# Nesting stool set for foyers and event halls

**What and why**
Venues need high seats and standing tables for an event, then a clear floor the next day. We want a set of five large stools that nest and close into one block. The closed block stays on the floor as a table or display plinth.

**Closed**
- At most 1,250 mm wide, deep and high, to pass the venues' double doors
- Top and all four sides covered
- At least 80 mm clear underneath, for cleaning
- A passer-by can't pull a stool free

**Open**
- Each stool has a flat seat of at least 900 x 900 mm, 900 to 1,150 mm above the floor
- No stool weighs more than 55 kg; two people carry it

**Opening and closing**
- No tools, keys or loose fittings
- At most 200 N to slide any stool in or out
- Whatever is left standing at any stage, with some stools fully removed, stays up on a 10° tilt

**Strength and safety**
- 1,400 N anywhere on any seat, and on the closed top, leaves no lasting bend
- 900 N at the very edge of a seat doesn't tip the stool

**Environment**
- Indoors, in daily public use, wiped clean with ordinary detergents

**Volume and cost**
- 100 sets a year, made to order
- Works cost of €2,000 a set
- At most €5,000 for tooling in total

**Open to the designer**
Materials, construction, processes and suppliers.

The designer's answer:

## Five seats, five covered faces

The block needs a top and four sides, and there are five seats. So each seat can be one face, with its frame pointing into the block.

The alternative is a nest of tables, each sliding under the next. It fits the 1,250 mm limit, but leaves the sides open. Four cover panels as heavy as the seats chosen below would add 4 x 28 = 112 kg. Folding stools stack flat and give no plinth.

With seats as faces, a side stool's height runs across the block. Seat width and stool height are therefore nearly one dimension. A base frame of 1,000 mm cube suits both ranges: seats are 1,000 x 1,000 or 1,050 x 1,000 mm, and stand 1,000 or 1,025 mm high.

The base stool lies on its side and its seat is the back wall. The left and right stools enter it crosswise, the front one through its floor ring, and the top stool drops through them all.

## Frames that pass through each other

Each frame is two rings joined by four legs, all in 25 mm square tube. The wall is 1.6 mm, or 2.5 mm under the plank ends. There are no braces: other frames must pass through every side of the base, left and front stools.

A frame must clear two tubes, two guides of 3 mm and some play. Two welded frames, each within 3 mm on size, can use 6 mm. I allow 9 mm, which leaves 3 mm for squareness and coating. The step is 50 + 6 + 9 = 65 mm, so the ring sides are 1,000, 935, 870 and 805 mm.

- **Left:** 935 x 935 mm. Its seat stands 50 mm off the base frame.
- **Front:** 870 x 870 mm, set 17.5 mm to the left to pass inside the left stool's floor ring. Its legs are 925 mm, not 950; the longer legs would bring its floor ring onto the back seat's planks.
- **Right:** 870 mm wide and 805 mm high.
- **Top:** 805 x 805 mm, with 7.5 mm a side inside the front and right frames.

The top frame is also the lock. The right stool moves 55 mm before its floor ring meets the top stool's legs. The left and front stools move less, because later side stools pass through them too. No key is needed.

## Sliding without dropping

A side stool can't run on bare frames. Between the base's two lower legs is a 950 mm opening, and the entering floor ring would drop into it. Four 25 x 25 x 3 mm angles bridge the legs of each receiving frame. The lower two carry the stool and the upper two keep it level.

Telescopic runners would need unlatching each time a stool comes free, and cost more than angle. Nylon tape, 19 x 0.5 mm, keeps paint from running on paint under load. It leaves 8 mm of play in height.

The front and right seats stop against the base frame. The left stool has three plugged stubs, 25 mm long with their soles, welded to its legs. The two front ones must meet the base's front post, which lies further forward than those legs, so the seat ring reaches 25 mm beyond the legs to back them.

## A light metre-wide seat

Four hollow steel planks, 250 x 25 x 1.6 mm, make each seat. A plain steel sheet of the same weight would be 3.5 mm thick and about 130 times less stiff in bending.

With 1,400 N in the middle of a 975 mm span, a plank sees 1,400 x 975 / 4 / 8,957 mm³ = 38 MPa. A 2 mm wall would stiffen the skin, but would bring the base stool to 58.3 kg of steel alone, over the limit.

## The tube decides the steel

The worst load sits on the end of a plank, over the middle of a ring side. The base stool has the longest rails and the highest stress. Its planks overhang the rail's centre line by 37.5 mm, so the rail takes 1,454 N. If the corners gave no help, a 1.6 mm wall would see 1,454 x 975 / 4 / 1,060 mm³ = 334 MPa, only 6% before S355 yields, and 382 MPa under a test load of 1,600 N.

So the rails under the plank ends have a 2.5 mm wall, which sees 1,454 x 975 / 4 / 1,446 mm³ = 245 MPa, and 280 MPa in the test. The base's upper legs have it too, because they carry the closed top's planks over the same span. It adds 1 kg a stool, and another 1 kg to the base. S235 would yield; S355 doesn't. One grade serves all the steel pieces.

## Feet for a lopsided base

Feet of 99 mm with 3 mm soles hold the frame 102 mm up and the walls 100 mm up. Four stand under the lower legs, 650 mm apart along them.

With the other stools out, the base's seat pulls its centre of mass 310 mm back from the middle. Four feet reach back only 375 mm, and the base would tip at about 6°. Two more under the seat ring move the tipping edge to 500 mm, and the angle to about 18°.

## Making 100 sets

A press tool for a metre-square seat would use up the tooling allowance. Everything steel is therefore sawn from stock section and MIG-welded in simple fixtures.

- **Planks:** sawn square, with a cap welded on each end. Their rounded edges form a groove for stitch welds from behind.
- **Caps:** sawn 248 mm long from 25 x 3 mm flat bar. This leaves a 2 mm groove between neighbours, where one weld closes both planks.
- **Rails:** mitred at 45° at both ends.
- **Legs:** sawn square, in two lengths; the base's upper two have the thicker wall.
- **Rails, legs and caps:** a 4 mm vent each, because welding closes the tubes and planks and the coating is cured in an oven.
- **Guides:** sawn from stock angle.
- **Feet and stops:** sawn, then tumbled so that plugs go in over no burr.
- **Finish:** white powder coat, 80 microns, after welding.

Nylon tape and ribbed LDPE plugs are bought.

## Order of assembly

1. Weld each frame up from its floor ring, dress the sliding faces, then add guides, feet and stops.
2. Nest the bare frames and mark where each seat must sit. This sets the 2 mm gap under the top seat and 5 mm between the front and right seats.
3. Weld on the planks, then their caps, and coat.
4. Fit tapes and plugs.
5. Slide in left, front and right; lower the top. Open in reverse.

## Check against the brief

The model still lacks the changes asked for below, and they hold up its release.

- **Closed size:** met, 1,100 x 1,075 x 1,127 mm.
- **Covered faces:** met on the faces themselves. Gaps of up to 50 mm stay open at the corners; the buyer has to be asked whether they need cover strips.
- **Clearance below:** met, 100 mm.
- **Can't be pulled free:** missed in part. The side stools are held while the top stool is in, but the top stool is held only by its own 42 kg. It needs a catch that two people must open, whose form and place have to be worked out.
- **Seat size and height:** met; smallest seat 1,000 x 1,000 mm, heights 1,000 and 1,025 mm.
- **Mass:** met as drawn; the base is heaviest at 51 kg, or 54 kg if it comes out 5% heavy, against 55 kg. That leaves it 1 kg for folding feet and catches; their mass has to be worked out, and any excess saved elsewhere. The set is about 226 kg.
- **No tools or loose fittings:** met.
- **Sliding force:** missed in part. The left stool needs 454 N x 0.3 = 136 N while hands carry the overhanging seat. Left hanging half way out, a stool needs an estimated 350 to 380 N, so the catch asked for below must stop it a fifth of the way out. The right stool is worst there, with its weight 126 mm beyond the guides and its tail 737 mm inside them: 400 N x (1 + 2 x 126 / 737) x 0.3 = 161 N. The friction of 0.3 has to be measured. The top stool has to be lifted, which takes 42 x 9.81 = 412 N between two people, before handles and telescopic legs are counted, and the buyer must say whether 206 N each or slightly more will do.
- **10° tilt:** met, about 18° at the worst stage.
- **1,400 N:** to be tested, with 1,600 N on a seat and on the closed top. At 1,600 N the bending sum above leaves the frame tubes 21% before yield; it omits the seat's own weight, but also any help from the corners. Plank skins and welded corners need the same test.
- **900 N at the edge:** met. The top stool is worst, overhanging its floor ring by 140 mm: 126 Nm against 161 Nm of righting moment. About 1,150 N there would tip it.
- **Wiping with detergents:** to be tested. The powder coat covers the outside but doesn't reach far into the planks, which would rust inside if their ends were open. Welded caps close them, all but a 4 mm vent in each; the test must show whether water gets in there.
- **Cost and tooling:** not costed. Stock sections, sawing, simple fixtures and taped angles serve it, but steel, welding, coating and fixtures must be priced against €2,000 a set and €5,000 of tooling before release.

Trade-offs:

- A plank's skin may sag 6 to 9 mm under a heavy sitter; this estimate needs a test. So deep a sag can make a 1.6 mm skin yield, so its stress has to be worked out too, and a stiffer plank found within the mass limit if it does.
- Side stools have no outward stop and must be carried for the last third. The left one, let go beyond that, can tilt the emptied base. A catch must stop each stool a fifth of the way out until two people hold it; its form has to be worked out.
- About 86 N on its top edge pushes the emptied base over backwards. Its rear feet must fold out behind; how far has to be worked out.
- The 42 kg top stool must rise a full metre to come out, and there are no handles. It needs handles, and telescopic legs that nearly halve the lift; their stiffness, and the lift by two people, have to be tested.
- Floor rings stand on the floor without pads. They need some. The closed front seat covers nearly all of the base's ring, so it must stop against the pads there; their thickness has to be worked out.
- The plank is one mill's own section, so supply depends on that mill.

design.py (build123d, millimetres) builds the pieces and their assembly, and ends with product, the parts list, where each made piece names the folder of its shop programs. Its other words: bodies: what moves as one, the first standing still; joins: how the copies of a body hold; joints: a tree, each at 0 in the pose drawn; after: joints that move first; loose: taken away before the rest moves; stops: copies that meet at the end of a range; order: each copy with the way it comes from, and how far; show: about six seconds of the product at work; carries: the load of its use; yearly: how many are made in a year; spec: the ratings, loads, sizes and flows of such a product; turn: leaves its place by turning.

FILE: design.py
"""Nesting stool set: five welded steel stools that close into a cube on short feet."""
from build123d import *


# Stock sections; the plank is the tube mill's own section, which no general standard lists
MATERIAL = "structural steel S355"
WALL = 1.6
THICK_WALL = 2.5  # of the tubes under the plank ends
CORNER_R = 2  # furniture tube is sized with corners of up to 1.5 walls (EN 10305-5), not sharp
TUBE = 25
PLANK_W, PLANK_T = 250, 25
FOOT_W = 100
GUIDE_W, GUIDE_T = 25, 3  # equal angle (EN 10056)
CAP_T = 3  # flat bar, as wide as a plank is thick
CAP_GAP = 2  # between neighbouring caps, filled by the weld
MITRE = 45
VENT_D = 4  # lets the air out of each closed tube in welding and in the oven

# Bought plastics, fitted after coating
TAPE_W, TAPE_T = 19, 0.5  # the stools slide on this, not on their paint
SOLE = 3  # of the ribbed plugs in the feet and stops
PLUG_DEPTH, PLUG_WALL = 12, 2
RIBS, RIB_T, RIB_H = 3, 1, 1.5
RIB_GRIP = 0.04  # a side; the ribs are sold larger and fold back in the tube

# Seats
PLANKS = 4
# Between the caps, which are filed round by hand and drawn square
LONG_PLANK, SHORT_PLANK = 1050 - 2 * CAP_T, 1000 - 2 * CAP_T

# Sides of the rings, over the long points: each side stool's frame runs in four guides in the one before
PLAY = 9  # for two coated weldments, each within 3 in size and 2 between its diagonals
GUIDE_ROOM = 2 * GUIDE_T + PLAY
STEP = 2 * TUBE + GUIDE_ROOM
BASE_RAIL = 1000
LARGE_RAIL = BASE_RAIL - STEP  # the left frame passes behind the base's front post
WIDE_RAIL = LARGE_RAIL + TUBE  # only its seat ring reaches as far forward as that post
MEDIUM_RAIL = LARGE_RAIL - STEP
SMALL_RAIL = MEDIUM_RAIL - STEP

# The closed block
WALL_Z = 100  # floor to the lower edge of the walls
TOP_GAP = 2  # walls to the top seat, set at the trial nesting
LEFT_OUT = 50  # the left seat stands off the base frame
LEFT_FORWARD, RIGHT_FORWARD = 25, 50  # these seats stand forward of the middle
CORNER_GAP = 5  # between the front seat's end and the right seat
FOOT_H = WALL_Z + TOP_GAP
FOOT_PITCH = 650
FOOT = FOOT_H - SOLE
STOP = LEFT_OUT - TUBE - SOLE
FRAME_X = STEP / 2 - LEFT_OUT  # the front and top frames pass just inside the left floor ring

# Legs, between the rings
LEG = BASE_RAIL - 2 * TUBE
SHORT_LEG = LEG - TUBE  # keeps the front stool clear of the back wall

# In use
TRAVEL = BASE_RAIL + 2 * TUBE  # takes a stool clear of the block
DRAWN_OUT = 2000  # leaves room to turn a side stool upright
SET_ASIDE = 1400  # the top stool is set down behind the block
SEAT_LOAD = 1600

RAILS = {"Base": BASE_RAIL, "Wide": WIDE_RAIL, "Large": LARGE_RAIL, "Medium": MEDIUM_RAIL, "Small": SMALL_RAIL}
LEGS = {"Leg": LEG, "Short leg": SHORT_LEG}
SEATS = {"Long plank": LONG_PLANK, "Short plank": SHORT_PLANK}
UP = Vector(0, 0, 1)


def hollow(width, height, length, wall=WALL):
    """A length of hollow section along x, about its middle."""
    corner = CORNER_R * wall / WALL  # grows with the wall
    with BuildPart() as section:
        with BuildSketch(Plane.YZ):
            RectangleRounded(width, height, corner)
            RectangleRounded(width - 2 * wall, height - 2 * wall, corner - wall, mode=Mode.SUBTRACT)
        extrude(amount=length / 2, both=True)
    return section.part


def vented(length, wall=WALL):
    """Square tube with a vent in the middle of its -y wall, which faces into the frame."""
    with BuildPart() as tube:
        add(hollow(TUBE, TUBE, length, wall))
        with Locations(Plane.XZ.offset(TUBE / 2)):
            Hole(VENT_D / 2, depth=TUBE / 2)
    return tube.part


def mitred(length, wall=WALL):
    """One side of a ring, with its long points toward +y."""
    with BuildPart() as rail:
        add(vented(length, wall))
        with BuildSketch():
            Trapezoid(length, TUBE, MITRE, rotation=180)
        extrude(amount=TUBE, both=True, mode=Mode.INTERSECT)
    return rail.part


def angle(length):
    """A length of angle with its heel on the x axis."""
    # It has a root radius, and its ends are filed round by hand to lead the next frame in
    with BuildPart() as guide:
        with BuildSketch(Plane.YZ):
            Rectangle(GUIDE_W, GUIDE_T, align=Align.MIN)
            Rectangle(GUIDE_T, GUIDE_W, align=Align.MIN)
        extrude(amount=length / 2, both=True)
    return guide.part


def tape(length):
    with BuildPart() as strip:
        Box(length, TAPE_W, TAPE_T)
    return strip.part


def plug(width):
    """Ribbed plug for a tube of 25 x width, standing on its sole."""
    bore = (TUBE - 2 * WALL, width - 2 * WALL)
    with BuildPart() as body:
        with BuildSketch():
            RectangleRounded(TUBE, width, CORNER_R)
        extrude(amount=SOLE)
        with BuildSketch(Plane.XY.offset(SOLE)):
            Rectangle(*(size - 2 * RIB_H for size in bore))
        extrude(amount=PLUG_DEPTH)
        with BuildSketch(*(Plane.XY.offset(SOLE + PLUG_DEPTH * (k + 1) / RIBS) for k in range(RIBS))):
            RectangleRounded(*(size + 2 * RIB_GRIP for size in bore), CORNER_R - WALL + RIB_GRIP)
        extrude(amount=-RIB_T)
        with BuildSketch(Plane.XY.offset(SOLE)):
            Rectangle(*(size - 2 * (RIB_H + PLUG_WALL) for size in bore))
        extrude(amount=PLUG_DEPTH, mode=Mode.SUBTRACT)
    return body.part


def make_long_plank():
    return hollow(PLANK_W, PLANK_T, LONG_PLANK)


def make_short_plank():
    return hollow(PLANK_W, PLANK_T, SHORT_PLANK)


def make_cap():
    """Closes one end of a plank, all but a vent; its corners are dressed to the plank's."""
    with BuildPart() as cap:
        with BuildSketch(Plane.YZ):
            RectangleRounded(PLANK_W - CAP_GAP, PLANK_T, CORNER_R)
            Circle(VENT_D / 2, mode=Mode.SUBTRACT)
        extrude(amount=CAP_T / 2, both=True)
    return cap.part


def make_base_rail():
    return mitred(BASE_RAIL)


def make_wide_rail():
    return mitred(WIDE_RAIL)


def make_large_rail():
    return mitred(LARGE_RAIL)


def make_medium_rail():
    return mitred(MEDIUM_RAIL)


def make_small_rail():
    return mitred(SMALL_RAIL)


def make_base_end_rail():
    return mitred(BASE_RAIL, THICK_WALL)


def make_large_end_rail():
    return mitred(LARGE_RAIL, THICK_WALL)


def make_medium_end_rail():
    return mitred(MEDIUM_RAIL, THICK_WALL)


def make_small_end_rail():
    return mitred(SMALL_RAIL, THICK_WALL)


def make_leg():
    return vented(LEG)


def make_short_leg():
    return vented(SHORT_LEG)


def make_upper_leg():
    return vented(LEG, THICK_WALL)


def make_base_guide():
    return angle(BASE_RAIL)


def make_large_guide():
    return angle(LARGE_RAIL)


def make_medium_guide():
    return angle(MEDIUM_RAIL)


def make_foot():
    return hollow(FOOT_W, TUBE, FOOT)


def make_stop():
    return hollow(TUBE, TUBE, STOP)


PLACES = {}  # piece: the places of its copies


def copy_of(piece, place):
    """Places one more copy of a piece and returns its name."""
    PLACES.setdefault(piece, []).append(place)
    return f"{piece}-{len(PLACES[piece])}"


def put(way, *layers, travel=2 * TUBE):
    return [{"put": layer, "from": way, "travel": travel} for layer in layers]


class Stool:
    """Four capped planks, a seat ring, four legs and a floor ring, built up in the fixture from the floor ring.

    `face` lies on the seat ring, in the middle of the legs, with x along the planks and z out of the seat.
    `along` and `across` name the rings' sides; `seat_along` a longer one, which takes the seat ring further toward +x.
    `shift` moves the seat on its frame. `upper_leg` names a thicker leg for the two toward +y.
    """

    def __init__(self, face, plank, leg, along, across, shift=(0, 0), seat_along=None, upper_leg=None):
        self.face, self.out, self.along, self.across = face, face.z_dir, along, across
        at = face.location
        x, y = (RAILS[along] - TUBE) / 2, (RAILS[across] - TUBE) / 2

        def ring(depth, side, end):
            more = RAILS[side] - RAILS[along]
            sides = [(side, more / 2, y, 0), (end, -x, 0, 90), (side, more / 2, -y, 180), (end, x + more, 0, 270)]
            return [copy_of(f"{rail} rail", at * Pos(u, v, -depth - TUBE / 2) * Rot(Z=turn))
                    for rail, u, v, turn in sides]

        self.seat_ring = ring(0, seat_along or along, f"{across} end")  # the thicker end rails carry the plank ends
        self.floor_ring = ring(TUBE + LEGS[leg], along, across)
        upper = upper_leg or leg
        self.legs = [copy_of(post, at * Pos(u, v, -TUBE - LEGS[leg] / 2) * Rot(Z=turn) * Rot(Y=90))
                     for post, u, v, turn in [(upper, x, y, 270), (upper, -x, y, 90), (leg, -x, -y, 90), (leg, x, -y, 270)]]
        self.planks = [copy_of(plank, at * Pos(*shift, PLANK_T / 2) * place)
                       for place in GridLocations(0, PLANK_W, 1, PLANKS)]
        self.caps = [copy_of("Cap", at * Pos(*shift, PLANK_T / 2) * place)
                     for place in GridLocations(SEATS[plank] + CAP_T, PLANK_W, 2, PLANKS)]
        self.copies = self.seat_ring + self.floor_ring + self.legs + self.planks + self.caps

        # MIG: the planks stitched from behind, the caps, mitres and leg ends all round and dressed flush outside
        pairs = list(zip(self.planks, self.planks[1:]))
        pairs += list(zip(self.caps, self.planks * 2))
        pairs += [(plank, rail) for plank in self.planks for rail in self.seat_ring[1::2]]
        pairs += [(self.planks[0], self.seat_ring[2]), (self.planks[-1], self.seat_ring[0])]
        for rails in (self.seat_ring, self.floor_ring):
            pairs += [(rails[k - 1], rails[k]) for k in range(4)]
            pairs += [(post, rails[k // 2 * 2]) for k, post in enumerate(self.legs)]
            pairs += [(post, rails[1]) for post in self.legs[1:3]]
            pairs += [(post, rails[3]) for post in self.legs[::3] if rails is self.floor_ring or not seat_along]
        self.joins = [[*pair, "weld"] for pair in pairs]
        self.frame_steps = put(self.out, self.floor_ring[:1], self.floor_ring[1::2], self.floor_ring[2:3], self.legs,
                               self.seat_ring[::2], self.seat_ring[1::2])
        self.trim_steps = []

    def steps(self):
        """Frame, seat, and after coating the tapes and plugs."""
        # The caps go on last: one weld in the groove between two of them closes both planks
        seat = put(self.out, self.planks[::2], self.planks[1::2], self.caps)
        return self.frame_steps + seat + self.trim_steps


class SideStool(Stool):
    """A stool whose seat is a wall. It lies crosswise in the guides of the last of `level` frames before it."""

    def __init__(self, level, out, plank, leg, along, across, stand_off=0, frame_at=0, seat_at=0, seat_along=None,
                 upper_leg=None):
        out = Vector(out)
        sideways = UP.cross(out)
        underside = FOOT_H + level * (TUBE + GUIDE_T + TAPE_T)
        middle = underside + RAILS[across] / 2
        reach = BASE_RAIL / 2 + stand_off
        face = Plane(out * reach + sideways * frame_at + UP * middle, sideways, out)
        shift = (seat_at - frame_at, WALL_Z + PLANKS * PLANK_W / 2 - middle)
        super().__init__(face, plank, leg, along, across, shift, seat_along, upper_leg)
        self.pivot = out * (reach - LEGS[leg] - 2 * TUBE + underside) + UP * underside  # a quarter turn stands it up

    def add_guides(self, guest):
        """Four taped angles across the legs: the next stool runs on the lower two, and the upper two keep it level."""
        middle = self.face.origin + self.out * (guest.face.origin - self.face.origin).dot(self.out)
        at = Plane(middle, guest.out, UP).location
        y, z = ((RAILS[side] + GUIDE_ROOM) / 2 for side in (guest.along, guest.across))
        corners = [(-1, -1), (1, -1), (1, 1), (-1, 1)]
        guides = [copy_of(f"{self.along} guide", at * Pos(0, u * y, v * z) * Rot(X=90 * k))
                  for k, (u, v) in enumerate(corners)]
        tape_y, tape_z = y - GUIDE_W + TAPE_W / 2, z - GUIDE_T - TAPE_T / 2
        tapes = [copy_of(f"{self.along} tape", at * Pos(0, u * tape_y, v * tape_z)) for u, v in corners]
        self.copies += guides + tapes
        self.joins += [[guide, post, "weld"] for guide in guides[:2] for post in self.legs[2:]]
        self.joins += [[guide, post, "weld"] for guide in guides[2:] for post in self.legs[:2]]
        self.joins += [[*pair, "glue"] for pair in zip(tapes, guides)]
        self.frame_steps += put(guest.out, guides, travel=TRAVEL)
        self.trim_steps += put(guest.out, tapes, travel=TRAVEL)

    def add_stubs(self, piece, length, places, welded_to, way):
        """Short tubes with a plug in the free end. Each place lies under a sole; returns the plugs."""
        stubs = [copy_of(piece, place * Pos(0, 0, SOLE + length / 2) * Rot(Y=90)) for place in places]
        plugs = [copy_of(f"{piece} plug", place) for place in places]
        self.copies += stubs + plugs
        self.joins += [[*pair, "weld"] for pair in zip(stubs, welded_to)]
        self.joins += [[*pair, "press"] for pair in zip(plugs, stubs)]
        self.frame_steps += put(way, stubs, travel=TRAVEL)
        self.trim_steps += put(way, plugs, travel=TRAVEL)
        return plugs


# The front, right and back walls lie on the base frame's faces, clear of each other
# The base's upper legs carry the plank ends of the closed top
base = SideStool(0, (0, 1, 0), "Long plank", "Leg", "Base", "Base", upper_leg="Upper leg")
left = SideStool(1, (-1, 0, 0), "Short plank", "Leg", "Large", "Large",
                 stand_off=LEFT_OUT, seat_at=LEFT_FORWARD, seat_along="Wide")
front = SideStool(2, (0, -1, 0), "Short plank", "Short leg", "Medium", "Medium", frame_at=FRAME_X, seat_at=-CORNER_GAP)
right = SideStool(3, (1, 0, 0), "Short plank", "Leg", "Medium", "Small", seat_at=-RIGHT_FORWARD)
top = Stool(Plane((FRAME_X, 0, FOOT_H + BASE_RAIL)), "Long plank", "Leg", "Small", "Small", (-FRAME_X, 0))
nested = {"left": left, "front": front, "right": right, "top": top}  # in the order of closing
base.add_guides(left)
left.add_guides(front)
front.add_guides(right)

side_feet = list(GridLocations(BASE_RAIL - TUBE, FOOT_PITCH, 2, 2))
# Two more feet keep the emptied base from tipping back under the weight of its seat
back_feet = [Pos(0, (BASE_RAIL - TUBE) / 2) * place * Rot(Z=90) for place in GridLocations(FOOT_PITCH, 0, 2, 1)]
above_feet = [base.legs[3]] * 2 + [base.legs[2]] * 2 + [base.seat_ring[2]] * 2
base.add_stubs("Foot", FOOT, side_feet + back_feet, above_feet, -UP)

# The left stool stops on the base's front post with two stubs at the corners of its seat ring,
# and on the base's lower leg with a third at the rear
ON_LEG, BESIDE_LEG = (LARGE_RAIL - TUBE) / 2, (LARGE_RAIL + TUBE) / 2
stop_places = [left.face.location * Pos(u, v, -LEFT_OUT)
               for u, v in [(BESIDE_LEG, ON_LEG), (BESIDE_LEG, -ON_LEG), (-ON_LEG, -BESIDE_LEG)]]
buffers = left.add_stubs("Stop", STOP, stop_places, [left.legs[0], left.legs[3], left.legs[2]], -left.out)

TOP_OFF = {"top.slide": TRAVEL, "top.turn": 180}


def side_joint(name, *before):
    """Once the stools `before` are out, it is drawn out of its guides like a drawer, and turned seat upward."""
    stool = nested[name]
    return {"name": name, "type": "turn-slide", "on": "base", "moves": name, "loose": True,
            "at": stool.pivot, "axis": stool.out, "about": stool.out.cross(UP),
            "range": {"slide": [0, DRAWN_OUT], "turn": [0, 90]},
            "after": TOP_OFF | {f"{other}.slide": DRAWN_OUT for other in (*before, name)}}


if __name__ == "__main__":
    long_plank, short_plank, cap = make_long_plank(), make_short_plank(), make_cap()
    base_rail, wide_rail, large_rail = make_base_rail(), make_wide_rail(), make_large_rail()
    medium_rail, small_rail = make_medium_rail(), make_small_rail()
    base_end_rail, large_end_rail = make_base_end_rail(), make_large_end_rail()
    medium_end_rail, small_end_rail = make_medium_end_rail(), make_small_end_rail()
    upper_leg = make_upper_leg()
    leg, short_leg, foot, stop = make_leg(), make_short_leg(), make_foot(), make_stop()
    base_guide, large_guide, medium_guide = make_base_guide(), make_large_guide(), make_medium_guide()
    base_tape, large_tape, medium_tape = tape(BASE_RAIL), tape(LARGE_RAIL), tape(MEDIUM_RAIL)
    foot_plug, stop_plug = plug(FOOT_W), plug(TUBE)
    assembly = Compound(children=[
        *[place * long_plank for place in PLACES["Long plank"]],  # Long plank
        *[place * short_plank for place in PLACES["Short plank"]],  # Short plank
        *[place * cap for place in PLACES["Cap"]],  # Cap
        *[place * base_rail for place in PLACES["Base rail"]],  # Base rail
        *[place * wide_rail for place in PLACES["Wide rail"]],  # Wide rail
        *[place * large_rail for place in PLACES["Large rail"]],  # Large rail
        *[place * medium_rail for place in PLACES["Medium rail"]],  # Medium rail
        *[place * small_rail for place in PLACES["Small rail"]],  # Small rail
        *[place * base_end_rail for place in PLACES["Base end rail"]],  # Base end rail
        *[place * large_end_rail for place in PLACES["Large end rail"]],  # Large end rail
        *[place * medium_end_rail for place in PLACES["Medium end rail"]],  # Medium end rail
        *[place * small_end_rail for place in PLACES["Small end rail"]],  # Small end rail
        *[place * leg for place in PLACES["Leg"]],  # Leg
        *[place * short_leg for place in PLACES["Short leg"]],  # Short leg
        *[place * upper_leg for place in PLACES["Upper leg"]],  # Upper leg
        *[place * base_guide for place in PLACES["Base guide"]],  # Base guide
        *[place * large_guide for place in PLACES["Large guide"]],  # Large guide
        *[place * medium_guide for place in PLACES["Medium guide"]],  # Medium guide
        *[place * foot for place in PLACES["Foot"]],  # Foot
        *[place * stop for place in PLACES["Stop"]],  # Stop
        *[place * base_tape for place in PLACES["Base tape"]],  # Base tape
        *[place * large_tape for place in PLACES["Large tape"]],  # Large tape
        *[place * medium_tape for place in PLACES["Medium tape"]],  # Medium tape
        *[place * foot_plug for place in PLACES["Foot plug"]],  # Foot plug
        *[place * stop_plug for place in PLACES["Stop plug"]],  # Stop plug
    ])

BOUGHT = {f"{side} tape": (f"self-adhesive nylon drawer tape {TAPE_W} x {TAPE_T}, {RAILS[side]} long", "PA6")
          for side in ("Base", "Large", "Medium")}
BOUGHT |= {f"{stub} plug": (f"ribbed tube plug {width} x {TUBE}", "LDPE")
           for stub, width in (("Foot", FOOT_W), ("Stop", TUBE))}

product = {
    "name": "Nesting stool set",
    "yearly": 100,
    # The paint is a powder coat; it doesn't reach far into the planks
    "pieces": {piece: {"folder": piece.lower().replace(" ", "_"), "material": MATERIAL, "finish": "white paint"}
               for piece in PLACES if piece not in BOUGHT}
    | {piece: {"bought": name, "material": plastic, "finish": "white plastic"}
       for piece, (name, plastic) in BOUGHT.items()},
    "bodies": {"base": base.copies} | {name: stool.copies for name, stool in nested.items()},
    # The weld beads, of radius 2, are not drawn
    "joins": [join for stool in (base, *nested.values()) for join in stool.joins],
    "joints": [
        # The top stool lies on the base at 0 and hangs through all frames, so that none can be drawn out.
        {"name": "top", "type": "turn-slide", "on": "base", "moves": "top", "loose": True,
         "at": [0, SET_ASIDE / 2, FOOT_H + BASE_RAIL], "axis": UP,
         "range": {"slide": [-FOOT_H, TRAVEL], "turn": [0, 180]}, "after": TOP_OFF},
        side_joint("right"),
        side_joint("front", "right"),
        side_joint("left", "right", "front"),
    ],
    "stops": [
        {"joint": "right.slide", "at": 0, "between": [right.planks[0], base.legs[2]]},
        {"joint": "front.slide", "at": 0, "between": [front.planks[0], base.floor_ring[2]]},
        {"joint": "left.slide", "at": 0, "between": [buffers[0], base.floor_ring[3]]},
    ],
    # The frames are nested on trial to mark the seats' places, and all five stools coated before closing
    "order": base.steps() + [
        step for name, stool in nested.items()
        for step in ({"group": name, "steps": stool.steps()}, *put(stool.out, ["@" + name], travel=TRAVEL))],
    # The stools come out one at a time, and the base too can be stood on its floor ring
    "show": [
        {"move": {"top.slide": TRAVEL}, "seconds": 1},
        {"move": {"top.turn": 180, "right.slide": DRAWN_OUT}, "seconds": 1.3},
        {"move": {"front.slide": DRAWN_OUT}, "seconds": 1.1},
        {"move": {"left.slide": DRAWN_OUT}, "seconds": 1.1},
        {"move": {"top.slide": -FOOT_H, "right.turn": 90, "front.turn": 90, "left.turn": 90}, "seconds": 1.5},
    ],
    # Each of the other seats carries the same load when it stands upright
    "carries": [{"on": top.planks, "newtons": SEAT_LOAD}],
    "spec": {"size": [1099, 1070, 1127], "grams": 226000},  # nominal: sizes within 6, mass within 5%
}
